**Background**

Freight operators serve building sites, mountain huts and islands that no vehicle reaches. They want a battery-driven heavy lift cargo quadcopter that a small crew brings in a van, flies with a slung load and takes home again. They already own battery packs and will use them in it.

**Goals**

- Payload of 50 kg, hung on up to four slings that can be dropped one after another in flight. Any one sling may carry the whole load.
- Rated take-off mass of 90 kg, at which it hovers for half an hour.
- Cruise at 15 m/s.
- Airframe of 31.5 kg without packs.
- It stows to a width of 800 mm or less, by hand and without tools.
- The pilot sees ahead and straight down.
- A person on the ground can take the power off all drives without pulling the packs.

**Constraints**

- It flies on two packs. Each is 66.6 V nominal, 46 Ah, 13.7 kg and 240 x 150 mm in plan, goes in from above and has its own latches. Its 8 mm contact pins point down from an overhanging head.
- The slings end in 5 mm chain to DIN 766.
- With its rotors turning it fits a landing pad 3.5 m square. It stands no more than 750 mm high.
- It works outdoors in rain and dust, to IP64.
- 200 are made a year. It is a middle-priced professional machine, so cost matters, but less than lift.
- The maker is a small aircraft builder, used to metalwork and hand assembly. Moulds for hard plastics must open straight, without side slides.

The designer's answer:

**Ninety kilograms don't hold fifty**

The masses come first. Two packs weigh 27 kg, and I expect the airframe to come out nearer 36 kg than 31.5. With 50 kg of load that makes 113 kg, not 90. At 90 kg the load is 27 kg. I keep 90 kg as the rating for endurance and size drives and structure for 113 kg.

The load cases are hover at 113 kg (277 N a rotor), one rotor at full thrust (505 N), the whole 490 N payload on one sling, and forward flight, in which a rigid two-blade rotor shakes its mount twice a turn.

**Rotor area buys the half hour**

The packs hold 2 x 46 Ah x 66.6 V = 6.1 kWh. Four propellers of 1,372 mm sweep 5.9 m2. At 90 kg the ideal hover power is 6.9 kW, or about 11 kW at 63 % overall efficiency. Nine tenths of the charge then lasts 30 minutes. Propellers of 1,016 mm would need 1.35 times the power and last 22 minutes.

Six rotors on the same pad could be about 1.13 m each. They would sweep much the same area, with two more arms to fold and two more drives to buy. Four it is. The price is that a dead drive drops the craft, so the motor branches have no fuses of their own. Whether the packs' fuses clear a short before an 8 AWG motor lead burns has still to be worked out. It must carry a parachute that stops the rotors and opens by itself; its mass adds to the 113 kg. The height it needs has to be tested, and below that nobody may stand under the craft.

**Drives**

Each propeller sits directly on an outrunner motor. Hover at 113 kg asks 18.2 N m against 20 rated, and full thrust asks 33 against a peak of 38. Four rotors lift 2,020 N, 1.8 times 113 kg. With the load centred, the rated torque leaves 113 x 20 / 18.2 - 113 = 11 kg for the parachute and for errors in my masses.

Two 6004 bearings stand 26 mm apart between centres. I estimate the rotor's moment at 15 m/s as 48 N m, which puts 1.8 kN on each. The same moment bends the 20 mm shaft, bored 14, at 80 MPa before the fillet's concentration. The shaft is therefore 420 stainless, hardened and ground with 0.5 mm fillets. The motor plate is 10 mm thick and 80 mm wide at its neck, with no window between motor and clamp.

The controller's fins hang under the pod in the rotor's wash. There 76 W on 0.04 m2 at 50 W/m2K warms them by about 40 K.

**Arms that fold sideways**

Each rotor is 803 mm from its pivot, and the pivots are only 475 to 541 mm above the floor, so the arms can't hang down. They swing sideways through 126.5 degrees and lie along the body. Front arms sit 66 mm above rear ones, so the 50 mm tubes cross with 16 mm between them.

The arm is a bought carbon tube, 50 x 46 mm. Full thrust at the mouth of its root gives 505 N x 0.677 m = 342 N m, or 98 MPa. A glass outer ply keeps carbon off aluminium. At the pivot, 406 N m over 66.5 mm between cheek centres is 6.1 kN, 55 MPa in an 8 mm cheek of 7075. A 14 mm steel sleeve fits both cheeks and carries this; its M8 bolt only keeps it in.

A plain locking pin would need clearance: 0.1 mm at 88 mm from the pivot is 0.9 mm at the rotor. I use a toggle lever that presses the arm on its stops with 3 kN. A stud with two thread pitches takes out wear at 0.25 mm a turn. Pushed home, the lever closes a gap of 0.5 mm over the arm's pin, 27 mm from its own pivot, and seats there 0.5 x 92 / 27 - 0.4 = 1.3 mm past dead centre, where the preload itself keeps it shut. If a jolt backs it off, a sprung catch stops it 0.4 mm short of dead centre. There the catch holds only about 3,000 N x 0.17 / 130 = 4 N from this preload, but it is a flight-critical part.

**An open rectangle round the packs**

A centre plate would put the packs on top and still need channels for cables and releases. Two side beams and two crossbeams let the packs drop in between them, and the hollow side beams hold both releases and cables.

The side beam is a 30 x 64 mm extrusion of 6061. Full thrust bends it at the release hole with at most 505 x 0.73 = 369 N m. That is 85 MPa on the net section and about twice that at the hole's edge, against 240. Hollow dowels at the corners take the shear.

The packs stand in bays of bent 2 mm 5052 sheet, with 156 mm between end walls and 248 mm between the guides.

**Letting go of four slings**

Four bought servo pin releases lie inside the side beams, each rated at 120 kg. Drawing a pin under 490 N takes about 220 N of its 300. One full sling on a corner pin rolls the craft with 490 x 0.165 = 81 N m, which the rotors trim with 24 N each. Pitch adds 5 N, so the nearest motor holds 18.2 x 306 / 277 = 20.1 N m, over its rated 20 before the parachute is added. The motors need a higher rating.

**Power, leads and weather**

Each pack plugs into a socket with sunk contacts and a solid-state switch. A latching button on the rear cover opens both switches. With the rotors turning nobody should reach for it, so the transmitter's cut does the same. Two 12 V converters feed separate 5 V rails, so the flight controller survives the loss of one.

The leads of each arm bend round a drum on the pivot at a radius of 20 mm. Folding takes up 44 to 54 mm, which loops under the covers give.

Sealing the covers round moving arms would be costly. They only shed rain and drain; potted units, coated boards and sealed plugs have to give IP64.

**How the pieces are made**

At 200 a year, I expect straight-pull moulds to pay for covers, pods, rails and clips. Their side holes are drilled afterwards, and the edges of the covers' openings for the beams lean 3 degrees so that the mould shuts on a slope. Covers are ASA for sunlight, lower shells flame-retardant PC-ABS, and pods, rails and clips glass-filled nylon. Beams and hinge halves are extruded and milled, the hinge halves in 7075, arm roots are milled from 7075, and hubs and bells turned from 6061. Motors, controllers, blades, arm tubes, releases, camera and all electronics but the distribution and hub boards are bought.

**Standing on the ground**

Two bent hoops of 25 x 2 mm tube lean out by 15 degrees to feet 548 mm apart, joined by welded cross tubes. Twelve screws from below free the whole gear. Only 20 mm of tube stay straight between a hoop's knee and its toe, so the bender needs a clamp shaped to the first of these bends.

With both front arms folded and both rear ones spread, I estimate the empty craft's centre of mass at 324 mm behind the middle. If the rear treads ended at 334 mm, a push of 8 N down on a rear motor, 762 mm behind the middle, would tip it. The hoops therefore carry the feet out until the treads end at 393 mm, which takes 353 N x 69 / (762 - 393) = 66 N. The parachute's place is between the bays, where its weight only helps.

The folding order still matters: one side after the other, front arm first. Even then, with one side folded, I estimate that 75 N down on a spread motor tips the craft sideways. The crew has to be taught the order, and not to lean on a spread arm.

**Assembly and service**

Releases go into the beams first, then the frame is bolted up on its dowels. Bays, lower shells with their boards, and landing gear follow. Arms are built on the bench and pinned between the cheeks, and the motor pods slide onto the tubes. Covers and propellers come last. A pod comes off by taking out its lock screw and loosening its clamp, after its pan is off and its leads are unplugged.

**Check against the brief**

- Payload of 50 kg: met for lift, at 1.8 times the weight without the parachute; the motors' heat in hover is to be tested with it. Within 90 kg take-off mass: missed, it weighs 113 kg. Even 31.5 + 27.4 + 50 makes 109 kg, so I ask the buyer: may it take off at 113 kg with an airframe of 36, each plus the parachute?
- Half an hour at 90 kg: 30 minutes by estimate, with 27 kg of load less the parachute's mass; to be tested. With 50 kg it is about 21 minutes, and less with the parachute.
- 15 m/s: to be tested, with the fatigue of plate and shaft.
- Airframe of 31.5 kg: missed, at about 36 kg by estimate, without the parachute.
- Slings: met for the releases. Each release is rated at 120 kg, and its 18 x 7 mm throat takes the chain's end link. Missed for steady hover with 50 kg on one sling, until stronger motors are chosen.
- Stowed width: met, about 710 mm with the blades laid along the arms, but they swing freely and need a holder that isn't drawn yet. Folding takes no tools; the lever's estimated 50 N is to be tested.
- Landing pad: met, 3.07 x 2.90 m over the rotor discs. Height: 677 mm without the parachute, whose housing must stay under 750 too.
- Packs: met in plan, 247 x 156 mm free at the narrowest, between the rivets' tails. Pins, head and latches aren't shown to fit; I need the pack's drawing from the buyer.
- View: met, the camera tilts from 15 degrees up to 90 down.
- Power off from the ground: met, by the button with the rotors stopped and by the transmitter's cut with them turning.
- IP64: missed at the motors, whose cooling air carries dust past the windings. Windings and magnets must be encapsulated, and the buyer asked whether that will do. The rest is to be tested.
- Moulds without slides for hard plastics: met, with leaning openings and drilled side holes.
- Cost: not costed; moulds, machining and bought units have to be priced before release.

**It can still fall**

Safety after a dead drive is missed: the parachute isn't in the model that follows yet. A unit for 113 kg and its own mass has to be chosen. Its mount, the way of its lines past packs and rotors, and the frame's strength when it opens have to be worked out. The craft can't be released without it.

design.py (build123d, millimetres) builds the pieces and their assembly, and ends with product, the parts list, where each made piece names the folder of its shop programs. Its other words: bodies: what moves as one, the first standing still; joins: how the copies of a body hold; joints: a tree, each at 0 in the pose drawn; stops: copies that meet at the end of a range; loops: pins that close a linkage; followers: pushed along until they touch; springs: their two ends; cables: drawn only; order: each copy with the way it comes from, and how far; show: about six seconds of the product at work; limbs: a latch, tab or flap that bends as part of its piece; carries: the load of its use; yearly: how many are made in a year; spec: the ratings, loads, sizes and flows of such a product; drives: what moves each axis; tools: tool points with their payload; balances: it walks, flies, swims or balances. Part 1 of 3:

FILE: design.py
from functools import cache
from math import acos, atan2, cos, degrees, hypot, radians, sin, tan

from build123d import *


# ---- frame
BEAM_X, BEAM_W, BEAM_H, BEAM_L, BEAM_Z = 165, 30, 64, 620, 508  # side beams: middle, section, length, height
BEAM_SIDE, BEAM_FLANGE = 2, 3  # walls
BEAM_IN, BEAM_OUT = BEAM_X - BEAM_W / 2, BEAM_X + BEAM_W / 2
BEAM_TOP, BEAM_BOTTOM = BEAM_Z + BEAM_H / 2, BEAM_Z - BEAM_H / 2
CROSS_Y, CROSS_W, CROSS_WALL = 253, 36, 2  # crossbeams, under the covers
CROSS_OUT = CROSS_Y + CROSS_W / 2
PORT_Y, PORT_Z, PORT_WALL, PORT_THREAD = 11, 24, 4, 20  # screw ports for M6
CORNER_DOWEL, DOWEL_SEAT = (8, 6.2, 38), 5  # hollow dowels round the outer corner screws locate hinge, side beam and crossbeam, and take the shear
STAY_Y, STAY_Z, STAY_ACCESS = (203, 299), 22, 12  # further hinge screws, set from inside the beam
LEAD_Y, LEAD_Z, LEAD_D = 281.5, 18, 20  # way of the motor leads through hinge and beam; their single plugs, 11.5 across, pass it one by one
LEAD_BORE = 17  # of the smooth slit bush in which the leads slide
BAY_SCREW_Y = (98, 138, 156)
# A side beam bears 155 N m in hover at 113 kg and 290 at full thrust: 75 and 140 MPa at the edge of a release's round hole, where no sling rubs
RELEASE_Y, RELEASE_SCREW_Y, RELEASE_HOLE = 32, (12, 72), 21  # load releases inside the side beams; the nose of each lines its hole
RELEASE_CASE, RELEASE_H, THROAT = (-12, 12, -27, 50), 30, (18, 7, 19)  # the throat takes the end link of a DIN 766 chain of 5
RELEASE_STROKE, RELEASE_PIN, RELEASE_PIN_Z = 12, (6, 30), 6  # the pin lies so low that the chain's second link hangs clear of the nose
ANTENNA_AT, ANTENNA_STUD = (159, 262), 3

# ---- arms; u runs along an arm from its pivot, v toward its lever
PIVOT_X, PIVOT_Y, ARM_RISE, ARM_ANGLE, ARM_L, FOLD = 220, 262, 33, 38.5, 803, 126.5
TUBE_D, TUBE_WALL, TUBE_FROM, TUBE_TO = 50, 2, 48, 718
CHEEK_GAP, CHEEK_T, HINGE_BACK, HINGE_Y, HINGE_MOUTH, HINGE_SIDE, LUG_R = 58.5, 8, 8, (-66, 50), 52, 32, 14
HINGE_X, HINGE_Z, HINGE_FLANGE = BEAM_OUT - PIVOT_X, CHEEK_GAP / 2 + CHEEK_T, ARM_RISE + BEAM_H / 2
RECESSES, RECESS_DEPTH = ((2, 44, 15, 37), (-36, 38, -26, -15)), 3.5  # u from, to, v from, to
ROOT_H, FORK_GAP, FORK_END, TAIL_R, BLOCK_END, SLEEVE_D, SLEEVE_END, ROOT_BEVEL = 56, 34, 38, 22, 84, 55, 126, 7
ROOT_RECESSES = (((14, 34, -18, 18), 6), ((42, 80, 15.5, 25), 4.5))  # u from, to, v from, to, and depth
ROOT_BORE, ROOT_WAY, TUBE_BOLT_U = TUBE_D + 0.2, 28, 105  # bond gap and cable way
LEAD_IN, MOUTH = 1, 0.6  # chamfers where tube and root go in, and at the seats of bushes and sleeves
# Arm and lever each turn on a flanged sleeve that fits both cheeks; the bolt only keeps it in. Full thrust puts 6.1 kN on a cheek: 55 MPa in its bore, 270 in the sleeve
PIVOT_BOLT, PIVOT_D, PIVOT_PLAY, PIVOT_FLANGE, PIVOT_WASHER = 8, 14, 0.04, (20, 2), (24, 8.4, 2)
BUSH_D, BUSH_L, BUSH_FLANGE, LOCK_BUSH_L = 16, 11, (22, 1), 10  # ISO 3547, lined with PTFE; the root has 0.5 of end play
DRUM_D, DRUM_FLANGE, DRUM_H = 33, (46, 2), FORK_GAP - 0.4  # the leads bend round it at a radius of 20, clear of the fork's edges
LEVER_AT, LEVER_LEAN, LEVER_H, LEVER_EYE, LEVER_SLOTS, LEVER_WEB, LEVER_WALL = (46, 55), 9.5, 30, 12, (10, 14), 9, (105, 111)
# The stud is set to press the root's lugs on the stop rollers with 3 kN. Pushed home, the lever takes the short pin 1.3 past dead centre and seats on the long pin,
# which leaves the catch 2.5 of room to drop in; it is drawn backed off onto that catch, 0.4 short of dead centre
LONG_PIN_X, SHORT_PIN_AT, PIN_D, ROLLER_D, LEVER_OVERTRAVEL = 27, (92, 0.4), 14, 22, 0.5  # in their dry-running bushes the lever asks 50 N at its tip
PIN_HEAD, PIN_END, PIN_CLIP, PIN_SHOULDER = (18, 2), 3, (13.4, 1), LEVER_H / 2 + 0.1  # head and circlip (DIN 471 for 14) keep the stud in line with the lever's slot
STUD_D, STUD_AF, STUD_THREAD, STUD_ENDS, STUD_PITCHES = 6, 8, 20, (0.5, 3), (1, 0.75)  # differential threads take out the play, 0.25 a turn
SET_SCREW = (5, 10)  # in the short pin, locks the stud's setting
CATCH_AT, CATCH_T, CATCH_PIN_D, CATCH_SWING = (130, 11.5), 13, 4, 24
STOP_PIN_D, STOP_PIN_R, STOP_HOLE = 3, 7.2, 6  # a pin of the lever in a wider hole of the catch ends its swing both ways
SPRING_D, SPRING_WIRE, SPRING_Y, SPRING_FROM, SPRING_L, SPRING_FREE, SPRING_COILS = 6, 0.8, 1.5, 107.5, 17, 24, 12  # the thumb needs 6 N to start and 9 to free the hook
KEEPER_NECK, KEEPER_HEAD, KEEPER_UNDER, KEEPER_H = 7, 15, 7.5, 11
POST_D, POST_WALL, POST_L = 7, 1.4, 47.8  # across the arm tube, so that the keeper's screw clamps one wall and doesn't crush the tube
CLIP_Y, CLIP_W, CLIP_WALL, CLIP_WRAP = 147, 36, 3.5, 120  # wrap: degrees round the tube, each jaw; in glass-filled nylon it holds some 60 N, and the jaws strain 0.8 %
JAW_ROOTS, JAW_SWING = (12, 32), 6  # degrees round the tube from where the free and the braced jaw bend, and how far
CLIP_FOOT, LIMITER_D, LIMITER_SEAT, LIMITER_FLANGE = 3, 6, 5.95, 1  # steel bushes carry the screws' load past the plastic foot

# ---- motor pods, about the rotor axis and the tube's level
POD_PLAN = ((84, 26, 16), (46, 72, 40), (-36, 82, 50), (-98, 46, 14))
POD_DECK = ((74, 24, 16), (42, 65, 40), (-34, 75, 50), (-93, 42, 14))
POD_KEEL = ((81, 23, 15), (45, 63, 37), (-36, 72, 47), (-96, 41, 13))
POD_WALL, POD_SHOULDER, POD_TOP, POD_CHINE, POD_FLOOR, POD_BOTTOM, POD_OPENING = 2, 20, 46, -14, -20, -34, 106
POD_FILLET, POD_ROUND, BLOCK_ROUND = POD_WALL / 2, 1.5 * POD_WALL, 1.5  # inside corners, outside edges, and the block's edge beside its ridges
BLOCK_U, BLOCK_W, BLOCK_TOP, RIDGE_U, RIDGE_W, RIDGE_CORNER, RIDGE_TOP = (-140, -79), 98, 54, (-125, -97), 16, 6, 66
COWL_SCREWS, PAN_SCREWS = ((-64, 0), (62, 0)), ((-71, 27), (-71, -27), (55, 19), (55, -19))
# The controller's fins stand 15 under the pod in the rotor's wash: 76 W in hover at 113 kg, on 0.04 m2 at 50 W/m2K, warm it by 40 K
FIN_WINDOW, POD_DRAIN, FIN_PITCH = (-60, 42, -31, 31), (-92, 0), 5.6
CLAMP_U, CLAMP_L, CLAMP_D, CLAMP_V, PINCH_V, PINCH_EAR, SLIT, CLAMP_PAD = -111, 48, 57, 22, -35, (6, 9), 1.5, 29.5
PLATE_Z, PLATE_T, PLATE_W, PLATE_NOSE = 34, 10, 68, 70
NECK_W, NECK_U = 80, (-16, -46, -84)  # the plate is wide and has no window between motor and clamp, where the rotor bends it to and fro in forward flight
PLATE_WINDOWS = ((-128, -106, 24), (38, 55, 22))  # u from, to, width
ESC_U, ESC_W, ESC_Z, ESC_FINS, ESC_SCREWS = (-62, 44), 66, (-17.5, 16), -35, ((-52, 25), (-52, -25), (36, 25), (36, -25))
BEARING_BORE, BEARING_D, BEARING_W, BEARING_CORNER, BEARING_Z = 20, 42, 12, 0.6, (48, 74)  # 6004-2RS
SPACER_D, WAVE = 25, (41.5, 35, 2)  # the spacer stands between the inner rings, and a wave spring under the lower outer ring, which slides, preloads the pair
HUB_Z, HUB_TOP, HUB_D, HUB_COLLAR, HUB_COLLAR_T, HUB_LIP, HUB_PCD, HUB_LIGHTENING = PLATE_Z + PLATE_T, 88.5, 68, 86, 5, 37, 55, 8
HUB_WELL, DRILL_POINT = 24, 118  # depth of the lightening holes over the motor screws
DOWEL_AT, DOWEL_D, DOWEL_L = (0, -38.5), 4, 12  # clocks the stator and takes its torque
COVER_D, COVER_T = 66, 3  # bearing cover
STATOR_D, STATOR_Z, STATOR_H, AIR_GAP, SLOTS, POLES = 130, 54, 30, 0.6, 36, 42
BELL_D, BELL_BORE, BELL_Z, BELL_SEAT, BELL_INSIDE, BELL_DECK, BELL_TOP, BELL_BOSS = 146, 142, 49, 85, 91, 93.5, 100, 58
BELL_RIM = 0.5  # chamfers on both edges of the rim
BELL_VENTS, BELL_VENT_Z, BELL_VENT_H, BELL_VENT_DEPTH, BELL_VENT_SAW = 8, 86.5, 4, 10, 63  # sawn slots throw out the air that comes in under the rim and passes the windings
SHAFT_END, SHAFT_SEAT, SHAFT_HEAD, SHAFT_HEAD_T, SHAFT_BORE = 44, 24, 30, 2.5, 14
SHAFT_JOURNAL, SHAFT_PRESS = BEARING_BORE + 0.006, SHAFT_SEAT + 0.07  # hardened and ground: k5 for the bearings, and tight in the bell even when warm
SHAFT_FILLET = 0.5  # in forward flight the rotor bends the shaft to and fro at its shoulder; the bearing's corner and the bell's chamfer clear the fillets
CIRCLIP_GROOVE, CIRCLIP_T = 19, 1.2  # DIN 471 for a shaft of 20
PROP_ANGLE, BLADE_PIVOT, BLADE_T, BLADE_BORE, BLADE_ROOT, BLADE_SWING = 52.5, 47, 12, 14, 17, 100
YOKE_W, YOKE_END, YOKE_T, STRAP_T, YOKE_SCREW, WASHER_T = 46, 17, 9, 8, (20, 14), 1  # a blade's flap moment, 35 N m in hover and 64 at most, gives the strap 60 and 110 MPa
YOKE_PAD, YOKE_PAD_X, BLADE_PLAY = 5, 38, 0.2  # pads under the ends give the blade bolts their thread; the bolts clamp the sleeves, not the blades
SLEEVE_SEAT, BLADE_BOLT_HOLE = 1.5, 8.4  # each sleeve is seated in yoke and strap, so that its bolt takes no shear
BLADE_Z = BELL_TOP + YOKE_T + WASHER_T + (BLADE_T + BLADE_PLAY) / 2
STRAP_Z = BLADE_Z + (BLADE_T + BLADE_PLAY) / 2 + WASHER_T
# radius, leading edge, trailing edge, height of each, thickness
BLADE_ROWS = ((66, 16, -16, 0, 0, 11), (97, 24, -27, 3, -5, 11), (128, 30, -41, 7, -13, 11), (159, 34, -49, 10, -19, 11), (190, 35, -49, 10, -19, 10), (252, 36, -44, 9, -15, 9),
              (376, 37, -34, 7, -9, 7), (500, 35, -24, 6, -5, 5), (593, 30, -17, 4, -3, 4), (655, 21, -15, 3, -2, 3), (686, 13, -15, 2, -2, 2.5))
BLADE_STEP = 31

# ---- battery bays; they are empty, since the packs ship apart. A pack's own latches catch in the end walls' top slots
BAY_Y, BAY_W, BAY_L, BAY_FLOOR, BAY_TOP, SHEET, BEND_R = 151, 260, 160, 380, 520, 2, 2
BAY_SLOT, BAY_SLOT_X, BAY_SLOT_PITCH = (82, 20), 59, 35
WALL_FROM, WALL_TO, WALL_FLANGE, WALL_SLOT_Z, RIVET_Z = 385, 496, 18, (412, 447, 482), (398, 485)
LIP_Z, LIP_W, LIP_L, INNER_FLARE, OUTER_FLARE = 499, 220, 14, 30, 14  # lips lead a pack in; the outer one leans back under the cover's wall
LATTICE_Z, LATTICE_PITCH, LATTICE_HOLE = (408, 432, 456), 36, 30
RAIL_Y, RAIL_Z, RAIL_WALL, RAIL_LIP, RAIL_POST = (74, 174), (492, 538), 2.5, 6, 9
RAIL_FILLET, RAIL_ROUND, GUIDE_FILLET = RAIL_WALL / 2, 1.5 * RAIL_WALL, 0.6  # inside corners, the edge of the face, and the roots of the guides
KEY_HOLE = 8  # in line with the lower stay screw, for its key

# ---- covers; s is the distance from the middle of the craft along y
# Covers and lower shells shed rain and keep out spray from below, but are open round the beams and are drained. IP64 is met by what lies in them: sealed units, coated boards, sealed plugs.
SKIRT_Z, COVER_WALL, DRAFT, BAY_WALL_S, PRONG_X, LAP_Z, SKIRT_S = 446, 2.8, 1, 232, 146.6, 526, 315
COVER_FILLET, SHUT_OFF = COVER_WALL / 2, 3  # inside corners; the edges of openings lean so that the mould's halves shut on a slope
# x at s 300 and at s 470, ledge height, s of its step, then s and z of crest, back and brow, s of the hem, share of the wall along x
FRONT_ROWS = ((44, 27, 577, 298, 313, 599, 417, 573, 477, 529, 490, 0.2), (58, 46, 577, 296, 311, 598, 405, 566, 465, 524, 477, 0.2),
              (70, 55, 577, 290, 305, 598, 401, 566, 460, 523, 471, 0.2), (90, 70, 577, 275, 290, 595, 391, 558, 453, 520, 464, 0.3),
              (126, 122, 582, 243, 258, 599, 376, 560, 435, 522, 447, 0), (146, 144, 586, 241, 257, 611, 362, 584, 425, 538, 439, 0),
              (165, 163, 586, 241, 257, 611, 356, 584, 418, 538, 432, 0.3), (180, 179, 586, 243, 259, 602, 336, 586, 406, 530, 419, 0.7),
              (187, 187, 585, 245, 261, 592, 325, 583, 390, 520, 401, 1))
REAR_ROWS = ((56, 56, 577, 286, 297, 585, 328, 578, 359, 556, 363, 0), (90, 90, 577, 280, 293, 591, 324, 582, 359, 556, 363, 0),
             (108, 108, 577, 226, 246, 598, 296, 596, 363, 557, 367, 0), (146, 146, 577, 216, 238, 600, 296, 596, 363, 557, 367, 0.3),
             (180, 180, 576, 216, 238, 597, 288, 592, 336, 556, 340, 0.7), (187, 187, 571, 218, 240, 588, 284, 584, 326, 552, 330, 1))
# valleys and ridges: the rows whose creases are blended, on the outside and on the inside
FRONT = dict(rows=FRONT_ROWS, valleys=(126,), ridges=(146,), prong=188, notch=(PIVOT_Y + HINGE_Y[0] - 1, BEAM_Z + ARM_RISE + HINGE_Z + 1), radii=(4, 6, 9, 120, 22), ears=((1, 372), (-1, 372)))
REAR = dict(rows=REAR_ROWS, valleys=(90,), ridges=(146, 180), prong=177, notch=(153, BEAM_TOP + 1), radii=(4, 6, 8, 30, 9), ears=((0, 126), (0, -126)))
SPINE_STEP = ((314, 600.5), (334, 591.5, COVER_FILLET), (339, 595), (339, 605))  # s, z and fillet of the step across the front cover, where the spine's wedge begins
HORN_D, HORN_FOOT_D, HORN_FOOT_Z, HORN_TOP = 36, 46, 580, 636
SOCKET_S, SOCKET, SOCKET_TOP, SOCKET_SHOULDER, SOCKET_SCREW_X, SEAL_T = 263, (86, 42), 585, 571.5, 57, 4
CONTACT_X, CONTACT_MOUTH, CONTACT_D, CONTACT_DEPTH = 11, 16, 8, (10, 34)  # female contacts for a pack's pins of 8 begin 10 down in the insulator, out of a finger's reach (IP2X)
BUTTON_AT, COVER_SCREW_X = (72, 264), 110
TUB_WALL, TUB_RIM, TUB_FLANGE, TUB_S, TUB_SCREW_X, GASKET_T = 2.5, 473.4, 9, 272, (-105, -35, 35, 105), 4
TUB_GAP, GASKET_LIP, TUB_STOP_D, DRAIN_AT, DRAIN_D = 2, 1, 8, (130, 305), 3  # the foam is squeezed by a third: 3 to 2 at the skirt, 4 to 2.6 down to the stops under the crossbeam
TUB_CORNER, TUB_FILLET, STOP_FILLET = 6, TUB_WALL / 2, 0.5  # in plan, in the inside corners, and at the roots of the stops
EAR_W, EAR_T, EAR_Z, BOSS_Z = 18, 4, 484, 457
PDB, PDB_S, PDB_T, PDB_HOLES = (190, 56), 309, 3.2, ((-89, -22), (0, -20), (89, -22), (-89, 22), (89, 22))  # distribution board
PACK_PLUG, MOTOR_PLUG, LINK_PLUG, AUX_PLUG, PLUG_PITCH, PLUG_H = (0, 17), (62, -10), (62, 14), (-28, 17), 14, 16
SHELF, SHELF_S, SHELF_HOLES = (300, 66), 381, ((-142, -24), (142, -24), (-62, 26), (62, 26))  # avionics bracket
HUB_BOARD, HUB_HOLES, HUB_STANDOFF, HUB_T = (114, 66), (52, 28), 8, 1.6
HUB_PLUGS = {"front drive": (7, -25), "rear drive": (20, -25), "release": (36, -25), "pack": (11, 26), "camera": (-27, 26), "flight supply": (-44, -6), "power": (-44, 9),
             "controller": (44, -11), "servos": (44, 3), "backup": (44, 16)}
CAMERA_S, CAMERA_Z, DAMPER_AT, DAMPER_H, GIMBAL_PLATE, GIMBAL_SCREW_X = 462, 392, ((24, 432), (24, 460)), 12, (70, 50), 12
CAMERA_LEAD_S, CAMERA_LEAD_HOLE, DAMPER_THREAD = 417, 14, 5  # the hole passes the lead's plug

# ---- landing gear
HOOP_D, HOOP_WALL, HOOP_R, HOOP_LEAN, FOOT_X, FOOT_Z = 25, 2, 50, 15, 274, 20
HOOP_CORNERS = ((447, 100), (447, FOOT_Z), (212, FOOT_Z), (112, 115))  # y and z of knee, toe, heel and arch
LEG_TOP_Y, BRACE_D, BRACE_WALL, BRACE_Z = 228, 20, 1.5, 50
FOOT_Y, FOOT_L, FOOT_D, FOOT_CORE, FOOT_BORE = 348, 96, 40, 34, HOOP_D - 0.6  # so far out that the empty craft also stands with both front arms folded
SHOE_X, SHOE_Y, SHOE_T, SHOE_HALF, SHOE_MOUTH, SHOE_DEPTH, SHOE_CROSS = (134, 179.5), (186, 268), 10, 18, 52, 42, 20  # leg sockets
# The sockets are screwed on from below, so that the gear comes off in one; their clinch nuts are set through the beams' top walls
SHOE_SCREWS, SHOE_ACCESS, GEAR_NUT = ((BEAM_X, 195), (173, 222), (140, CROSS_Y)), 9.5, (5, 6.4, 8.7)

BLEND = 2  # to each side of a shallow crease in a moulding
CLEAR = {3: 3.4, 4: 4.5, 5: 5.5, 6: 6.6}
LOW = (Align.CENTER, Align.CENTER, Align.MIN)
HIGH = (Align.CENTER, Align.CENTER, Align.MAX)
BOTH = (1, -1)


# ======== sketch helpers
def turned(point, angle):
    a = radians(angle)
    return point[0] * cos(a) - point[1] * sin(a), point[0] * sin(a) + point[1] * cos(a)


def about(corners):
    """Each corner (x, y, radius) with the unit vectors toward its two neighbours."""
    points = [Vector(c[0], c[1]) for c in corners]
    return [(p, (points[k - 1] - p).normalized(), (points[(k + 1) % len(points)] - p).normalized(), c[2] if len(c) > 2 else 0) for k, (p, c) in enumerate(zip(points, corners))]


def outline(corners):
    """A face with straight sides and rounded corners."""
    ends, edges = [], []
    for p, back, on, r in about(corners):
        half = acos(back.dot(on)) / 2
        ends.append((p + back * (r / tan(half)), p + (back + on).normalized() * (r / sin(half) - r), p + on * (r / tan(half))) if r else (p, p, p))
    for (a, middle, b), following in zip(ends, ends[1:] + ends[:1]):
        edges += [Edge.make_three_point_arc(a, middle, b)] if a != b else []
        edges += [Edge.make_line(b, following[0])] if b != following[0] else []
    face = Face(Wire(edges))
    return face if face.normal_at().Z > 0 else -face


def inset(corners, by):
    """The corners of an anticlockwise outline whose sides are moved inward."""
    moved = []
    for p, back, on, r in about(corners):
        way = 1 if on.cross(back).Z > 0 else -1
        q = p + (back + on).normalized() * (way * by / sin(acos(back.dot(on)) / 2))
        moved.append((q.X, q.Y, max(r - way * by, 0.5) if r else 0))
    return moved


def oblong(x0, x1, y0, y1, r=0):
    return [(x0, y0, r), (x1, y0, r), (x1, y1, r), (x0, y1, r)]


def both_sides(half):
    """An outline from its half at +y, which runs toward -x."""
    return [*half, *((c[0], -c[1], *c[2:]) for c in reversed(half))]


def between(a, b, share):
    """The sizes that lie part of the way from a to b."""
    return [between(p, q, share) for p, q in zip(a, b)] if isinstance(a, (list, tuple)) else a + (b - a) * share


def lofted(section, rows, creases=()):
    """A solid that runs straight from each row's section to the next; at the rows named it bends through a blend."""
    runs, blends = [[]], []
    for k, row in enumerate(rows):
        if k in creases:
            a, b = (between(row, other, BLEND / abs(other[0] - row[0])) for other in (rows[k - 1], rows[k + 1]))
            blends.append(Solid.make_loft([section(r) for r in (a, between(row, between(a, b, 0.5), 0.5), b)]))
            runs[-1:] = runs[-1] + [a], [b]
        else:
            runs[-1].append(row)
    first, *rest = [Solid.make_loft([section(row) for row in run], ruled=True) for run in runs] + blends
    return (first + rest).solid() if rest else first


def stacked(*levels, creases=()):
    """A solid through outlines at heights: (z, corners), ..."""
    return lofted(lambda level: outline(level[1]).outer_wire().moved(Location((0, 0, level[0]))), levels, creases)


def drafted(corners, z0, z1, angle=DRAFT):
    """The outline at z0, narrowing toward z1."""
    return stacked((z0, corners), (z1, inset(corners, abs(z1 - z0) * tan(radians(angle)))))


def peg(at, d0, z0, z1, angle=DRAFT):
    """A round boss or core pin, d0 across at z0 and narrowing toward z1."""
    return Solid.make_cone(d0 / 2, d0 / 2 - abs(z1 - z0) * tan(radians(angle)), abs(z1 - z0), Plane((*at, z0), z_dir=(0, 0, z1 - z0)))


def boss(at, d, floor, top, radius):
    """A drafted boss with a fillet at its root, and a foot that is sunk in the floor."""
    root, tip, foot = d / 2, d / 2 - (top - floor) * tan(radians(DRAFT)), d / 2 + radius + 0.2
    section = outline([(0, floor - 0.5), (foot, floor - 0.5), (foot, floor), (root, floor, radius), (tip, top), (0, top)])
    return Solid.revolve(Plane.XZ * section, 360, Axis.Z).moved(Location((*at, 0)))


def rounded(solid, radius, z):
    """The solid with its edges at that height filleted."""
    return solid.fillet(radius, [edge for edge in solid.edges() if all(abs((edge @ t).Z - z) < 1e-3 for t in (0, 0.5, 1))])


def joined(radius, body, *others):
    """One solid, filleted where the others meet the body."""
    whole = (body + others).solid()
    return whole.fillet(radius, new_edges(body, *others, combined=whole))


def notched(radius, body, notch, above):
    """The body less a notch, filleted along the notch's rim above that height."""
    whole = (body - notch).solid()
    return whole.fillet(radius, [edge for edge in new_edges(body, notch, combined=whole) if edge.center().Z > above])


def bore(at, along, d, depth):
    """Takes a round hole out of the part in hand."""
    add(Solid.make_cylinder(d / 2, depth, Plane(at, z_dir=along)), mode=Mode.SUBTRACT)


def mouth(at, along, d, size):
    """Chamfers the mouth of a round hole in the part in hand."""
    add(Solid.make_cone(d / 2 + size, d / 2 - size, 2 * size, Plane(at, z_dir=along)), mode=Mode.SUBTRACT)


def lathe(*profile):
    """Revolves a profile of (diameter, z) about z into the part in hand."""
    revolve(Plane.XZ * outline([(p[0] / 2, *p[1:]) for p in profile]), Axis.Z)


def ring(d, hole, length, edge=0.3):
    with BuildPart() as part:
        lathe((hole + 2 * edge, 0), (d - 2 * edge, 0), (d, edge), (d, length - edge), (d - 2 * edge, length), (hole + 2 * edge, length), (hole, length - edge), (hole, edge))
    return part.part


def on_lever(x, y=0):
    """A point of the shut lever, as u and v."""
    u, v = turned((x, y), -LEVER_LEAN)
    return LEVER_AT[0] + u, LEVER_AT[1] + v


# ======== frame
def beam_section():
    return oblong(-BEAM_W / 2, BEAM_W / 2, -BEAM_H / 2, BEAM_H / 2, 2), oblong(BEAM_SIDE - BEAM_W / 2, BEAM_W / 2 - BEAM_SIDE, BEAM_FLANGE - BEAM_H / 2, BEAM_H / 2 - BEAM_FLANGE, 0.5)


def beam_holes():
    """Holes across the side beam as (y, z, diameter): through both walls, the outer wall alone, and the inner wall alone."""
    rows = [(e * y, k * PORT_Z, d) for e in BOTH for y, d in ((CROSS_Y - PORT_Y, CLEAR[6]), (CROSS_Y + PORT_Y, CORNER_DOWEL[0])) for k in BOTH]
    bays = [(e * y, 0) for e in BOTH for y in BAY_SCREW_Y]
    ends = [(e * y, k * z, d) for e in BOTH for y, z, d in (*((y, STAY_Z, CLEAR[6]) for y in STAY_Y), (LEAD_Y, LEAD_Z, LEAD_D)) for k in BOTH]
    access = [(e * STAY_Y[0], k * STAY_Z, STAY_ACCESS) for e in BOTH for k in BOTH]
    return rows, ends + [(*at, CLEAR[4]) for at in bays], access + [(*at, RAIL_POST + 0.2) for at in bays]


def beam_notch(end):
    """The inner wall is open beyond each crossbeam, for the cables."""
    y0, y1 = sorted((end * (CROSS_OUT + 1), end * (BEAM_L / 2 + 9)))
    return oblong(y0, y1, BEAM_FLANGE + 0.5 - BEAM_H / 2, BEAM_H / 2 - BEAM_FLANGE - 0.5, 6)


def make_side_beam():
    skin, room = beam_section()
    through, outer, inner = beam_holes()
    with BuildPart() as part:
        extrude(Plane.XZ * (outline(skin) - outline(room)), BEAM_L / 2, both=True)
        for y, z, d in through:
            bore((BEAM_W / 2, y, z), (-1, 0, 0), d, BEAM_W)
        for y, z, d in outer:
            bore((BEAM_W / 2, y, z), (-1, 0, 0), d, BEAM_SIDE + 1)
        for y, z, d in inner:
            bore((-BEAM_W / 2, y, z), (1, 0, 0), d, BEAM_SIDE + 1)
        for opening in map(beam_notch, BOTH):
            extrude(Plane.YZ.offset(-BEAM_W / 2) * outline(opening), BEAM_SIDE + 0.5, mode=Mode.SUBTRACT)
        for e in BOTH:
            for x, y in SHOE_SCREWS[:2]:
                bore((x - BEAM_X, e * y, BEAM_H / 2), (0, 0, -1), GEAR_NUT[1], BEAM_H)
                bore((x - BEAM_X, e * y, BEAM_H / 2), (0, 0, -1), SHOE_ACCESS, BEAM_FLANGE + 1)
            bore((ANTENNA_AT[0] - BEAM_X, e * ANTENNA_AT[1], BEAM_H / 2), (0, 0, -1), ANTENNA_STUD, BEAM_FLANGE + 1)  # M3
            for y in RELEASE_SCREW_Y:
                bore((0, e * y, -BEAM_H / 2), (0, 0, 1), CLEAR[4], BEAM_FLANGE + 1)
            bore((0, e * RELEASE_Y, -BEAM_H / 2), (0, 0, 1), RELEASE_HOLE, BEAM_FLANGE + 1)
    return part.part


def cross_section():
    y, z, yi, zi = CROSS_W / 2, BEAM_H / 2, PORT_Y - PORT_WALL - 1, PORT_Z - PORT_WALL - 1
    quarter = [(y - CROSS_WALL, zi, 2), (yi, zi, 4), (yi, z - CROSS_WALL, 1.5)]
    return oblong(-y, y, -z, z, 2), both_sides(quarter + [(-a, b, r) for a, b, r in reversed(quarter)])


def cross_taps():
    """M4 holes in the corners of the section, as place and direction: battery socket, lower shell, cover."""
    return ([((k * SOCKET_SCREW_X, PORT_Y, BEAM_H / 2), (0, 0, -1)) for k in BOTH] + [((x, PORT_Y, -BEAM_H / 2), (0, 0, 1)) for x in TUB_SCREW_X]
            + [((k * COVER_SCREW_X, -CROSS_W / 2, PORT_Z), (0, 1, 0)) for k in BOTH])


def make_crossbeam():
    skin, room = cross_section()
    with BuildPart() as part:
        extrude(Plane.YZ * (outline(skin) - outline(room)), BEAM_IN, both=True)
        for y in (PORT_Y, -PORT_Y):
            for z in (PORT_Z, -PORT_Z):
                bore((-BEAM_IN, y, z), (1, 0, 0), 5, 2 * BEAM_IN)
                for e in BOTH:
                    bore((e * BEAM_IN, y, z), (-e, 0, 0), 6, PORT_THREAD)
                    if y > 0:
                        bore((e * BEAM_IN, y, z), (-e, 0, 0), CORNER_DOWEL[0] + 0.05, DOWEL_SEAT)
        for at, along in cross_taps():
            bore(at, along, 4, 13.5)
        for e in BOTH:
            bore((e * SHOE_SCREWS[2][0], 0, BEAM_H / 2), (0, 0, -1), GEAR_NUT[1], BEAM_H)
            bore((e * SHOE_SCREWS[2][0], 0, BEAM_H / 2), (0, 0, -1), SHOE_ACCESS, BEAM_H / 2)
    return part.part


# ======== arm hinges
LUG_AT = turned(LEVER_AT, ARM_ANGLE)
HINGE_END, HINGE_REACH = 88, 52  # of the sawn length
LEAD_AT = (LEAD_Y - PIVOT_Y, ARM_RISE - LEAD_Z)


def hinge_section():
    """Across the extrusion, as x and z."""
    x0, x1, gap = HINGE_X, HINGE_X + HINGE_BACK, CHEEK_GAP / 2
    return [(x0, -HINGE_Z, 1), (HINGE_REACH, -HINGE_Z, 0.5), (HINGE_REACH, -gap, 0.5), (x1, -gap, 2), (x1, gap, 2), (HINGE_REACH, gap, 0.5), (HINGE_REACH, HINGE_Z, 0.5),
            (x1, HINGE_Z, 4), (x1, HINGE_FLANGE, 1), (x0, HINGE_FLANGE, 1)]


def cheek_plan():
    arm = lambda u, v, r: (*turned((u, v), ARM_ANGLE), r)
    heel = (HINGE_Y[0] + HINGE_SIDE * cos(radians(ARM_ANGLE))) / sin(radians(ARM_ANGLE))
    u, v = LEVER_AT
    return [(HINGE_X, HINGE_Y[0]), arm(heel, -HINGE_SIDE, 0), arm(HINGE_MOUTH, -HINGE_SIDE, 24), arm(u + LUG_R + 1, v + LUG_R, LUG_R - 0.5), arm(u - LUG_R, v + LUG_R, LUG_R - 0.5),
            (HINGE_X + 33, HINGE_Y[1], 9), (HINGE_X, HINGE_Y[1])]


def cheek_mouth():
    """A plane on the cheeks' straight outer edge: z runs along it, x out of the fork and y along the pivot."""
    a, b = (Vector(*corner[:2]) for corner in cheek_plan()[2:4])
    along = (b - a).normalized()
    return Plane((a + b) / 2, x_dir=(along.Y, -along.X, 0), z_dir=along)


def cheek_recesses():
    return [[(*turned(c[:2], ARM_ANGLE), c[2]) for c in oblong(*recess, 4.5)] for recess in RECESSES]


def hinge_holes():
    """In the back of the fixed half, as (y, z): clear for M6, tapped M6."""
    return [[(y - PIVOT_Y, ARM_RISE + k * z) for y in row for k in BOTH] for row, z in (((CROSS_Y - PORT_Y, CROSS_Y + PORT_Y), PORT_Z), (STAY_Y, STAY_Z))]


@cache
def make_hinge_right():
    clear, tapped = hinge_holes()
    with BuildPart() as part:
        extrude(Plane.XZ * outline(hinge_section()), 100, both=True)
        extrude(outline(cheek_plan()), HINGE_FLANGE, both=True, mode=Mode.INTERSECT)
        for k in BOTH:
            for recess in cheek_recesses():
                extrude(Plane.XY.offset(k * HINGE_Z) * outline(recess), -k * RECESS_DEPTH, mode=Mode.SUBTRACT)
            edge = k * CHEEK_GAP / 2
            extrude(cheek_mouth() * outline([(-LEAD_IN, edge), (0, edge), (0, edge + k * LEAD_IN)]), HINGE_REACH, both=True, mode=Mode.SUBTRACT)
        for at in ((0, 0), LUG_AT):  # reamed in line for the sleeves
            bore((*at, HINGE_Z), (0, 0, -1), PIVOT_D, 2 * HINGE_Z)
            mouth((*at, HINGE_Z), (0, 0, -1), PIVOT_D, MOUTH)
        for y, z in clear[2:]:
            bore((HINGE_X, y, z), (1, 0, 0), CORNER_DOWEL[0] + 0.05, DOWEL_SEAT)
        for holes, d in ((clear, CLEAR[6]), (tapped, 6), ([LEAD_AT], LEAD_D)):
            for y, z in holes:
                bore((HINGE_X, y, z), (1, 0, 0), d, HINGE_BACK + 0.1)
    return part.part


def make_hinge_left():
    with BuildPart() as part:
        add(mirror(make_hinge_right(), Plane.XY, mode=Mode.PRIVATE))
    return part.part


def root_plan():
    half, stop, lug = ROOT_H / 2, ROLLER_D / 2, PIN_D / 2 + 5
    foot = (half - on_lever(stop)[1]) / cos(radians(LEVER_LEAN))
    return [(-TAIL_R, -TAIL_R + 3, 18), (20, -half, 20), (SLEEVE_END, -half), (SLEEVE_END, half), (BLOCK_END, half), (BLOCK_END, on_lever(LONG_PIN_X + 13, lug)[1], 9), (*on_lever(stop, lug), 6),
            (*on_lever(stop, foot), 8.5), (20, half, 20), (-TAIL_R, TAIL_R - 3, 18)]


def make_arm_root():
    half = ROOT_H / 2
    with BuildPart() as part:
        extrude(outline(root_plan()), half, both=True)
        with Locations((BLOCK_END, 0, 0)):
            Box(SLEEVE_END - BLOCK_END, 2 * ROOT_H, ROOT_H, align=(Align.MIN, Align.CENTER, Align.CENTER), mode=Mode.SUBTRACT)
        with Locations(Plane.YZ.offset(BLOCK_END)):
            Cylinder(SLEEVE_D / 2, SLEEVE_END - BLOCK_END, align=LOW)
        extrude(outline([(-30, -40), (FORK_END, -40), (FORK_END, half), (BLOCK_END + 5, half), (BLOCK_END + 5, 80), (-30, 80)]), FORK_GAP / 2, both=True, mode=Mode.SUBTRACT)
        for k in BOTH:  # bevels along the plain side
            extrude(Plane.YZ * outline([(-half, k * half), (ROOT_BEVEL - half, k * half), (-half, k * (half - ROOT_BEVEL))]), BLOCK_END, both=True, mode=Mode.SUBTRACT)
            for recess, depth in ROOT_RECESSES:
                extrude(Plane.XY.offset(k * half) * outline(oblong(*recess, 4.3)), -k * depth, mode=Mode.SUBTRACT)
        bore((TUBE_FROM, 0, 0), (1, 0, 0), ROOT_BORE, SLEEVE_END)
        mouth((SLEEVE_END, 0, 0), (-1, 0, 0), ROOT_BORE, LEAD_IN)
        bore((FORK_END - 0.5, 0, 0), (1, 0, 0), ROOT_WAY, SLEEVE_END)
        bore((TUBE_BOLT_U, 0, -half), (0, 0, 1), 5.1, ROOT_H)
        for at in ((0, 0), on_lever(LONG_PIN_X)):
            bore((*at, -half), (0, 0, 1), BUSH_D, ROOT_H)
            for k in BOTH:
                mouth((*at, k * half), (0, 0, -k), BUSH_D, MOUTH)
    return part.part


def make_pivot_sleeve():
    """Its flange lies on z = 0."""
    d, hole, length, (flange, thick) = PIVOT_D - PIVOT_PLAY, PIVOT_BOLT + 0.2, 2 * HINGE_Z, PIVOT_FLANGE
    with BuildPart() as part:
        lathe((hole, -length), (d - 1, -length), (d, 1.5 - length), (d, 0), (flange, 0), (flange, thick - 0.5), (flange - 1, thick), (hole, thick))
    return part.part


def make_lead_drum():
    (flange, thick), hole, half = DRUM_FLANGE, PIVOT_D + 0.2, DRUM_H / 2
    side = [(DRUM_D, half - thick), (flange, half - thick), (flange, half - 0.5), (flange - 1, half), (hole + 2 * LEAD_IN, half), (hole, half - LEAD_IN)]
    with BuildPart() as part:
        lathe(*side, *((d, -z) for d, z in reversed(side)))
    return part.part


def make_stop_roller():
    return ring(ROLLER_D, PIVOT_D, (CHEEK_GAP - LEVER_H) / 2 - 0.1, 0.5)


def lever_plan():
    eye, seat, (tip, high) = LEVER_EYE, PIN_D / 2 + LEVER_OVERTRAVEL, CATCH_AT
    return [(-eye, -eye, eye - 0.5), (eye, -eye, eye - 0.5), (eye, seat, 4.5), (LONG_PIN_X + 9, seat, 4.5), (LONG_PIN_X + 11, -5, 4), (70, -3, 40), (SHORT_PIN_AT[0], -13, 10), (LEVER_WALL[0] - 1, -3, 5),
            (LEVER_WALL[1] + 2, -3, 5), (tip + 6, high - 6, 4), (tip + 6, high + 6, 5), (SHORT_PIN_AT[0], 12, 60), (LONG_PIN_X, 21, 30), (-eye, eye + 1, eye - 1)]


def lever_slots():
    """For the stud and for the catch: outline as x and z, and the height of the floor."""
    spans = (-20, LEVER_WALL[0], LEVER_WEB), (LEVER_WALL[1], CATCH_AT[0] + 16, CATCH_AT[1] + 7)
    return [(oblong(x0, x1, -width / 2, width / 2, 4.2), floor) for (x0, x1, floor), width in zip(spans, LEVER_SLOTS)]


STOP_PIN_AT = (CATCH_AT[0] - STOP_PIN_R, CATCH_AT[1])


def lever_bores():
    return (((0, 0), BUSH_D), (SHORT_PIN_AT, BUSH_D), (CATCH_AT, CATCH_PIN_D - 0.02), (STOP_PIN_AT, STOP_PIN_D - 0.02))


def make_lock_lever():
    with BuildPart() as part:
        extrude(outline(lever_plan()), LEVER_H / 2, both=True)
        for slot, floor in lever_slots():
            extrude(Plane.XZ.offset(-floor) * outline(slot), 40, mode=Mode.SUBTRACT)
        for at, d in lever_bores():
            bore((*at, -LEVER_H / 2), (0, 0, 1), d, LEVER_H)
        bore((SPRING_FROM, SPRING_Y, 0), (1, 0, 0), SPRING_D + 0.5, LEVER_WALL[1] - SPRING_FROM + 2)  # spring seat
    return part.part


def long_pin_profile():
    d, end = PIN_D - PIVOT_PLAY, ROOT_H / 2
    return [(0, -end), (d - 1, -end), (d, 0.5 - end), (d, end - 0.5), (d - 1, end), (0, end)]


def short_pin_profile():
    d, (head, thick), (groove, clip), z = PIN_D - PIVOT_PLAY, PIN_HEAD, PIN_CLIP, PIN_SHOULDER
    return [(0, -z - thick), (head - 1, -z - thick), (head, 0.5 - z - thick), (head, -z), (d, -z), (d, z), (groove, z), (groove, z + clip + 0.1), (d, z + clip + 0.1),
            (d, z + PIN_END - 0.5), (d - 1, z + PIN_END), (0, z + PIN_END)]


def make_long_pin():
    with BuildPart() as part:
        lathe(*long_pin_profile())
        bore((-PIN_D / 2, 0, 0), (1, 0, 0), STUD_D, PIN_D)
    return part.part


def make_short_pin():
    with BuildPart() as part:
        lathe(*short_pin_profile())
        bore((-PIN_D / 2, 0, 0), (1, 0, 0), STUD_D, PIN_D)
        bore((0, 0, -2), (0, 0, 1), SET_SCREW[0], LEVER_H)
        Hole(0.42 * SET_SCREW[0])
    return part.part


LINK_L = hypot(SHORT_PIN_AT[0] - LONG_PIN_X, SHORT_PIN_AT[1])
STUD_L = LINK_L + sum(STUD_ENDS)


def make_lock_stud():
    with BuildPart() as part:
        with BuildSketch(Plane.XY.offset(STUD_THREAD)):
            RegularPolygon(STUD_AF / 2, 6, major_radius=False)
        extrude(amount=STUD_L - 2 * STUD_THREAD)
        lathe((0, 0), (STUD_D - 1.4, 0), (STUD_D, 0.7), (STUD_D, STUD_L - 0.7), (STUD_D - 1.4, STUD_L), (0, STUD_L))
    return part.part


CATCH_UV = on_lever(*CATCH_AT)
KEEPER_U = round(CATCH_UV[0] + KEEPER_HEAD / 2 - 2, 1)


def catch_plan():
    """About its pin, square to the arm: shank, tooth with its lead-in, thumb tail, and the heel round the stop pin."""
    tooth = TUBE_D / 2 + KEEPER_UNDER - 0.15 - CATCH_UV[1]
    return [(-10, tooth - 4, 1.5), (-2.5, tooth - 4), (1.5, tooth - 0.6), (1.5, tooth), (-3.5, tooth, 0), (-3.5, -6.5, 2.1), (6, -2.5, 6), (14, -0.8, 15), (28, 1.5, 1.2), (27.4, 4.4, 1.2), (13, 2.7, 15), (2, 6, 6),
            (-12.5, 4.6, 4), (-12.5, -3.2, 2), (-10, -5.7)]


def spring_seat_in_catch():
    """Place and direction of the floor of the spring's seat."""
    return (*turned((SPRING_FROM + SPRING_L - CATCH_AT[0], SPRING_Y - CATCH_AT[1]), -LEVER_LEAN), 0), (*turned((-1, 0), -LEVER_LEAN), 0)


STOP_HOLE_AT = turned((-STOP_PIN_R, 0), CATCH_SWING / 2 - LEVER_LEAN)


def make_safety_catch():
    with BuildPart() as part:
        extrude(outline(catch_plan()), CATCH_T / 2, both=True)
        Hole(CATCH_PIN_D / 2 + 0.05)
        with Locations(STOP_HOLE_AT):
            Hole(STOP_HOLE / 2)
        bore(*spring_seat_in_catch(), SPRING_D + 0.5, 8)
    return part.part


def make_catch_spring():
    with BuildPart() as part:
        Cylinder(SPRING_D / 2, SPRING_L, align=LOW)
        Hole(SPRING_D / 2 - SPRING_WIRE)
    return part.part


def make_keeper():
    with BuildPart() as part:
        lathe((4, 0), (KEEPER_NECK, 0), (KEEPER_NECK, KEEPER_UNDER), (KEEPER_HEAD, KEEPER_UNDER), (KEEPER_HEAD, KEEPER_UNDER + 0.7), (KEEPER_HEAD - 5.6, KEEPER_H), (4, KEEPER_H))
    return part.part


POST_END = ((TUBE_D / 2 - TUBE_WALL) ** 2 - (POST_D / 2) ** 2) ** 0.5  # where it meets the inside of the tube


def make_keeper_post():
    with BuildPart() as part:
        Cylinder(POST_D / 2, POST_L, align=LOW)
        Hole(POST_D / 2 - POST_WALL)
    return part.part


CLIP_REACH = PIVOT_X - BEAM_OUT + (PIVOT_Y + CLIP_Y) * tan(radians(ARM_ANGLE + 90 - FOLD)) - 0.2  # the folded tube lies askew, and stops on the edge of its seat


def clip_body():
    """About the folded tube, which lies along z; the foot is at -x, and its screws toward -y."""
    inner, foot, lean = TUBE_D / 2 + 0.3, -CLIP_REACH, CLIP_W / 2 * tan(radians(0.6))
    with BuildPart() as part:
        for k in BOTH:
            add(peg((0, 0), 2 * (inner + CLIP_WALL), 0, k * CLIP_W / 2, 0.6))
            for web in (oblong(foot, foot + CLIP_FOOT, -ARM_RISE - 9, 0), oblong(foot + 1, -inner + 5, -CLIP_FOOT, 0), [(foot + 1, -27), (-25, -9.5), (-26, -6.5), (foot + 1, -23.5)]):
                add(drafted(web, 0, k * CLIP_W / 2, 0.6))
        for k in BOTH:
            add(peg((0, 0), 2 * (inner + lean), k * CLIP_W / 2, 0, 0.6), mode=Mode.SUBTRACT)
            x, y = turned((-inner, 0), -CLIP_WRAP)
            add(drafted([(0, -y + 6), (x, -y), (x + 9, -y - 5), (40, -y - 5), (40, y + 5), (x + 9, y + 5), (x, y), (0, y - 6)], 0, k * CLIP_W / 2, -0.6), mode=Mode.SUBTRACT)
    return part.part


def make_arm_clip():
    with BuildPart() as part:
        add(clip_body())
        for y in BAY_SCREW_Y[1:]:
            bore((-CLIP_REACH - 1, -ARM_RISE, y - CLIP_Y), (1, 0, 0), LIMITER_SEAT, CLIP_FOOT + 2)
    return part.part


# ======== motor pods
def clamp_section(seat):
    """Across the tube, as v and z: ring, two posts under the motor plate, pinch ears and a pad for the lock screw."""
    with BuildSketch() as sketch:
        Circle(CLAMP_D / 2)
        for corners in (oblong(CLAMP_V - 6, CLAMP_V + 6, 0, PLATE_Z, 1), oblong(-CLAMP_V - 6, -CLAMP_V + 6, 0, PLATE_Z, 1),
                        oblong(PINCH_V - 6, 0, -PINCH_EAR[0] - SLIT / 2, PINCH_EAR[1] + SLIT / 2, 1), oblong(-6, 6, -CLAMP_PAD, 0, 1)):
            add(outline(corners))
        Circle(seat / 2, mode=Mode.SUBTRACT)
    return sketch.sketch.face()


def make_tube_clamp():
    with BuildPart() as part:
        extrude(Plane.YZ * clamp_section(TUBE_D + 0.04), CLAMP_L / 2, both=True, dir=(1, 0, 0))
        mouth((-CLAMP_L / 2, 0, 0), (1, 0, 0), TUBE_D + 0.04, LEAD_IN)
        Box(CLAMP_L, CLAMP_D, SLIT, align=(Align.CENTER, Align.MAX, Align.CENTER), mode=Mode.SUBTRACT)
        for u in RIDGE_U:
            for k in BOTH:
                bore((u - CLAMP_U, k * CLAMP_V, PLATE_Z), (0, 0, -1), 6, 12)
                bore((u - CLAMP_U, k * CLAMP_V, PLATE_Z), (0, 0, -1), 5, 14)
            bore((u - CLAMP_U, PINCH_V, 0), (0, 0, -1), CLEAR[5], 10)
            bore((u - CLAMP_U, PINCH_V, 0), (0, 0, 1), 5, 12)
        bore((0, 0, -CLAMP_PAD), (0, 0, 1), 4, 6)
    return part.part


def plate_plan():
    flare, start, end = NECK_U
    return both_sides([(PLATE_NOSE, 16, 8), (52, PLATE_W / 2, 16), (flare, PLATE_W / 2, 40), (start, NECK_W / 2, 40), (end, NECK_W / 2, 20), (CLAMP_U - CLAMP_L / 2, CLAMP_V + 7, 5)])


def on_circle(pcd, count, start=0):
    return [turned((pcd / 2, 0), start + k * 360 / count) for k in range(count)]


def plate_holes():
    """Diameter and places: clamp screws, motor screws, and the M4 threads for controller, cowl and pan."""
    return {CLEAR[6]: [(u, k * CLAMP_V) for u in RIDGE_U for k in BOTH], CLEAR[5]: on_circle(HUB_PCD, 6), 4: [*ESC_SCREWS, *COWL_SCREWS, *PAN_SCREWS]}


def make_motor_plate():
    with BuildPart() as part:
        with BuildSketch():
            add(outline(plate_plan()))
            Circle(BEARING_D / 2, mode=Mode.SUBTRACT)
            for u0, u1, width in PLATE_WINDOWS:
                add(outline(oblong(u0, u1, -width / 2, width / 2, 6.5)), mode=Mode.SUBTRACT)
            for d, places in plate_holes().items():
                with Locations(*places):
                    Circle(d / 2, mode=Mode.SUBTRACT)
        extrude(amount=PLATE_T)
    return part.part


def block_plan(wall, end=BLOCK_U[1]):
    return inset(oblong(BLOCK_U[0], end, -BLOCK_W / 2, BLOCK_W / 2, 9), wall)


def cowl_body(wall):
    """The cowl's skin, or with a wall the room under it."""
    plan, deck, radius = both_sides(POD_PLAN), both_sides(POD_DECK), POD_ROUND - wall
    pod = stacked((0, inset(plan, wall)), (POD_SHOULDER - wall / 4, inset(plan, 1.5 + wall)), (POD_TOP - wall, inset(deck, wall / 2)))
    block = drafted(block_plan(wall), 0, BLOCK_TOP - wall, 1.5)
    ridges = [drafted(inset(oblong(u - RIDGE_W / 2, u + RIDGE_W / 2, 4 - BLOCK_W / 2, BLOCK_W / 2 - 4, RIDGE_CORNER), wall), BLOCK_TOP - wall - 1, RIDGE_TOP - wall, 10) for u in RIDGE_U]
    body = joined(POD_FILLET, rounded(pod, radius, POD_TOP - wall), rounded(block, min(radius, BLOCK_ROUND), BLOCK_TOP - wall))
    return joined(POD_FILLET, body, *(rounded(ridge, radius, RIDGE_TOP - wall) for ridge in ridges))


def tube_way():
    return Solid.make_cylinder(TUBE_D / 2 + 0.2, 14, Plane((BLOCK_U[0] - 4, 0, 0), z_dir=(1, 0, 0)))


def cowl_openings():
    return [tube_way(), peg((0, 0), POD_OPENING, HUB_Z - 1, POD_TOP + 1), *(peg(at, CLEAR[4], HUB_Z - 1, POD_TOP + 1, 0.5) for at in COWL_SCREWS)]

def make_pod_cowl():
    with BuildPart() as part:
        add(cowl_body(0))
        add([cowl_body(POD_WALL), *cowl_openings()], mode=Mode.SUBTRACT)
    return part.part


def pan_body(wall):
    """The pan's skin, or with a wall the room in it."""
    plan, radius, chine = both_sides(POD_PLAN), POD_ROUND - wall, [1] * bool(wall)
    pod = stacked((0, inset(plan, wall)), (POD_CHINE + wall / 2, inset(plan, 1 + wall)), (POD_FLOOR + wall, inset(both_sides(POD_KEEL), wall / 4)), creases=chine)
    block = stacked((0, block_plan(wall)), (POD_CHINE + wall / 2, block_plan(0.4 + wall)), (POD_BOTTOM + wall, oblong(BLOCK_U[0] + 1 + wall, BLOCK_U[1] - 1 - wall, wall / 2 - 27, 27 - wall / 2, 9 - wall)),
                    creases=chine)
    return joined(POD_FILLET, rounded(pod, radius, POD_FLOOR + wall), rounded(block, radius, POD_BOTTOM + wall))


def pan_posts():
    """Hollow posts up to the motor plate, the wells in them, and the holes for their screws."""
    return ([boss(at, 15, POD_FLOOR + POD_WALL, PLATE_Z, POD_FILLET) for at in PAN_SCREWS], [rounded(peg(at, 11, POD_FLOOR - 1, PLATE_Z - 3), POD_FILLET, PLATE_Z - 3) for at in PAN_SCREWS],
            [peg(at, CLEAR[4], PLATE_Z - 4, PLATE_Z + 1, 0.5) for at in PAN_SCREWS])


def pan_openings():
    return [tube_way(), drafted(oblong(*FIN_WINDOW, 4), POD_FLOOR + POD_WALL + 0.5, POD_FLOOR - 1), peg(POD_DRAIN, 4, POD_BOTTOM + POD_WALL + 0.5, POD_BOTTOM - 1)]


def make_pod_pan():
    posts, wells, holes = pan_posts()
    with BuildPart() as part:
        add(pan_body(0))
        add([pan_body(POD_WALL), *pan_openings()], mode=Mode.SUBTRACT)
        add(posts)
        add(wells + holes, mode=Mode.SUBTRACT)
    return part.part


def make_stator_hub():
    seat, lip, collar, housing = HUB_D + 0.04, BEARING_Z[1] + BEARING_W, STATOR_Z - HUB_COLLAR_T, BEARING_D + 0.02
    with BuildPart() as part:
        lathe((BEARING_D + 1, HUB_Z), (PLATE_W, HUB_Z), (PLATE_W, collar), (HUB_COLLAR, collar), (HUB_COLLAR, STATOR_Z), (seat, STATOR_Z), (seat, HUB_TOP - 1), (seat - 2, HUB_TOP), (HUB_LIP, HUB_TOP),
              (HUB_LIP, lip), (housing, lip), (housing, HUB_Z + 0.5))
        bore((*DOWEL_AT, collar), (0, 0, 1), DOWEL_D - 0.02, HUB_COLLAR_T)
        for at in on_circle(HUB_PCD, 6):
            bore((*at, HUB_Z), (0, 0, 1), 5, 14)
            bore((*at, HUB_Z), (0, 0, 1), 4.2, HUB_TOP)
            bore((*at, HUB_TOP), (0, 0, -1), HUB_LIGHTENING, HUB_WELL)
            add(peg(at, HUB_LIGHTENING, HUB_TOP - HUB_WELL, HUB_TOP - HUB_WELL - 2, DRILL_POINT / 2), mode=Mode.SUBTRACT)
        for at in on_circle(HUB_PCD, 6, 30):
            bore((*at, HUB_Z), (0, 0, 1), HUB_LIGHTENING, HUB_TOP)
    return part.part


def make_bearing_spacer():
    return ring(SPACER_D, BEARING_BORE + 0.2, BEARING_Z[1] - BEARING_Z[0] - BEARING_W)


WAVE_Z = BEARING_Z[0] - WAVE[2]


def make_bearing_cover():
    pilot = BEARING_D - 0.06
    with BuildPart() as part:
        lathe((0, PLATE_Z - COVER_T), (COVER_D, PLATE_Z - COVER_T), (COVER_D, PLATE_Z), (pilot, PLATE_Z), (pilot, WAVE_Z - 0.5), (pilot - 1, WAVE_Z), (36, WAVE_Z), (36, PLATE_Z), (0, PLATE_Z))
        with Locations(*[(*at, PLATE_Z) for at in on_circle(HUB_PCD, 6)]):
            Hole(CLEAR[5] / 2)
    return part.part


def yoke_screws():
    return [(a * YOKE_SCREW[0], b * YOKE_SCREW[1]) for a in BOTH for b in BOTH]


def bell_vents():
    """Where the saw's middle stands for each slot."""
    return on_circle(BELL_D + BELL_VENT_SAW - 2 * BELL_VENT_DEPTH, BELL_VENTS, 180 / BELL_VENTS)


def make_rotor_bell():
    with BuildPart() as part:
        lathe((BELL_BORE + 2 * BELL_RIM, BELL_Z), (BELL_D - 2 * BELL_RIM, BELL_Z), (BELL_D, BELL_Z + BELL_RIM), (BELL_D, BELL_DECK - 1.5), (BELL_D - 3, BELL_DECK), (BELL_BOSS + 20, BELL_DECK), (BELL_BOSS, BELL_TOP),
              (SHAFT_SEAT + 1, BELL_TOP), (SHAFT_SEAT, BELL_TOP - 0.5), (SHAFT_SEAT, BELL_INSIDE), (BELL_BORE - 3, BELL_INSIDE), (BELL_BORE - 3, BELL_SEAT), (BELL_BORE, BELL_SEAT), (BELL_BORE, BELL_Z + BELL_RIM))
        with Locations(*[(*at, BELL_TOP) for at in yoke_screws()]):
            Hole(2.5)  # M5
        with Locations(*[(*at, BELL_VENT_Z) for at in bell_vents()]):
            Cylinder(BELL_VENT_SAW / 2, BELL_VENT_H, align=LOW, mode=Mode.SUBTRACT)
    return part.part


def shaft_profile(stock=0):
    """As diameter and z, with stock for grinding on seats, shoulders and head."""
    d, seat, head = (size + 2 * stock for size in (SHAFT_JOURNAL, SHAFT_PRESS, SHAFT_HEAD))
    shoulder, neck, top, groove = BEARING_Z[1] + BEARING_W - stock, BELL_TOP - stock, BELL_TOP + SHAFT_HEAD_T, BEARING_Z[0] - CIRCLIP_T - 0.1
    return [(SHAFT_BORE, SHAFT_END), (d - 1, SHAFT_END), (d, SHAFT_END + 0.5), (d, groove), (CIRCLIP_GROOVE, groove), (CIRCLIP_GROOVE, BEARING_Z[0]), (d, BEARING_Z[0]), (d, shoulder, SHAFT_FILLET),
            (seat - 1, shoulder), (seat, shoulder + 0.5), (seat, neck, SHAFT_FILLET), (head, neck), (head, top), (SHAFT_BORE, top)]


def make_rotor_shaft():
    with BuildPart() as part:
        lathe(*shaft_profile())
    return part.part


def yoke_plan():
    tip = BLADE_PIVOT + YOKE_END
    return both_sides([(tip, YOKE_END, YOKE_END - 2), (24, YOKE_W / 2, 40), (-24, YOKE_W / 2, 40), (-tip, YOKE_END, YOKE_END - 2)])


def make_blade_yoke():
    with BuildPart() as part:
        extrude(Plane.XY.offset(-YOKE_PAD) * outline(yoke_plan()), YOKE_PAD + YOKE_T)
        Box(2 * YOKE_PAD_X, YOKE_W, YOKE_PAD, align=HIGH, mode=Mode.SUBTRACT)
        bore((0, 0, 0), (0, 0, 1), SHAFT_HEAD + 0.06, SHAFT_HEAD_T)  # pilots on the shaft's head
        for d, places in ((CLEAR[5], yoke_screws()), (8, [(k * BLADE_PIVOT, 0) for k in BOTH])):
            with Locations(*places):
                Hole(d / 2)
        for k in BOTH:
            bore((k * BLADE_PIVOT, 0, YOKE_T), (0, 0, -1), BLADE_BORE, SLEEVE_SEAT)
    return part.part


def strap_holes():
    return {BLADE_BOLT_HOLE: [(k * BLADE_PIVOT, 0) for k in BOTH], 7: yoke_screws(), 16: [(0, 0)]}


def make_blade_strap():
    with BuildPart() as part:
        extrude(outline(yoke_plan()), STRAP_T)
        for d, places in strap_holes().items():
            with Locations(*places):
                Hole(d / 2)
        for k in BOTH:
            bore((k * BLADE_PIVOT, 0, 0), (0, 0, 1), BLADE_BORE, SLEEVE_SEAT)
    return part.part


def make_blade_sleeve():
    return ring(BLADE_BORE - 0.04, BLADE_BOLT_HOLE, BLADE_T + 2 * (WASHER_T + SLEEVE_SEAT) + BLADE_PLAY)


# ======== battery bays
def channel(width, height):
    """The section of a sheet bent to a U, with its back on y = 0."""
    x, inner = width / 2, width / 2 - SHEET
    return outline([(-x, height), (-x, 0, BEND_R + SHEET), (x, 0, BEND_R + SHEET), (x, height), (inner, height), (inner, SHEET, BEND_R), (-inner, SHEET, BEND_R), (-inner, height)])


def floor_slots():
    return [(k * BAY_SLOT_X, (row - 1.5) * BAY_SLOT_PITCH) for k in BOTH for row in range(4)]


def lattice():
    """Diamonds in a side wall, as y and height over the floor."""
    a, b = LATTICE_HOLE / 2, LATTICE_HOLE * 0.62
    return [[(y + a, z, 3), (y, z + b, 3), (y - a, z, 3), (y, z - b, 3)] for row, level in enumerate(LATTICE_Z) for z in [level - BAY_FLOOR]
            for y in ((k - (2 - row % 2) / 2) * LATTICE_PITCH for k in range(3 - row % 2))]


RIVET_Y = BAY_L / 2 - WALL_FLANGE + 6.5
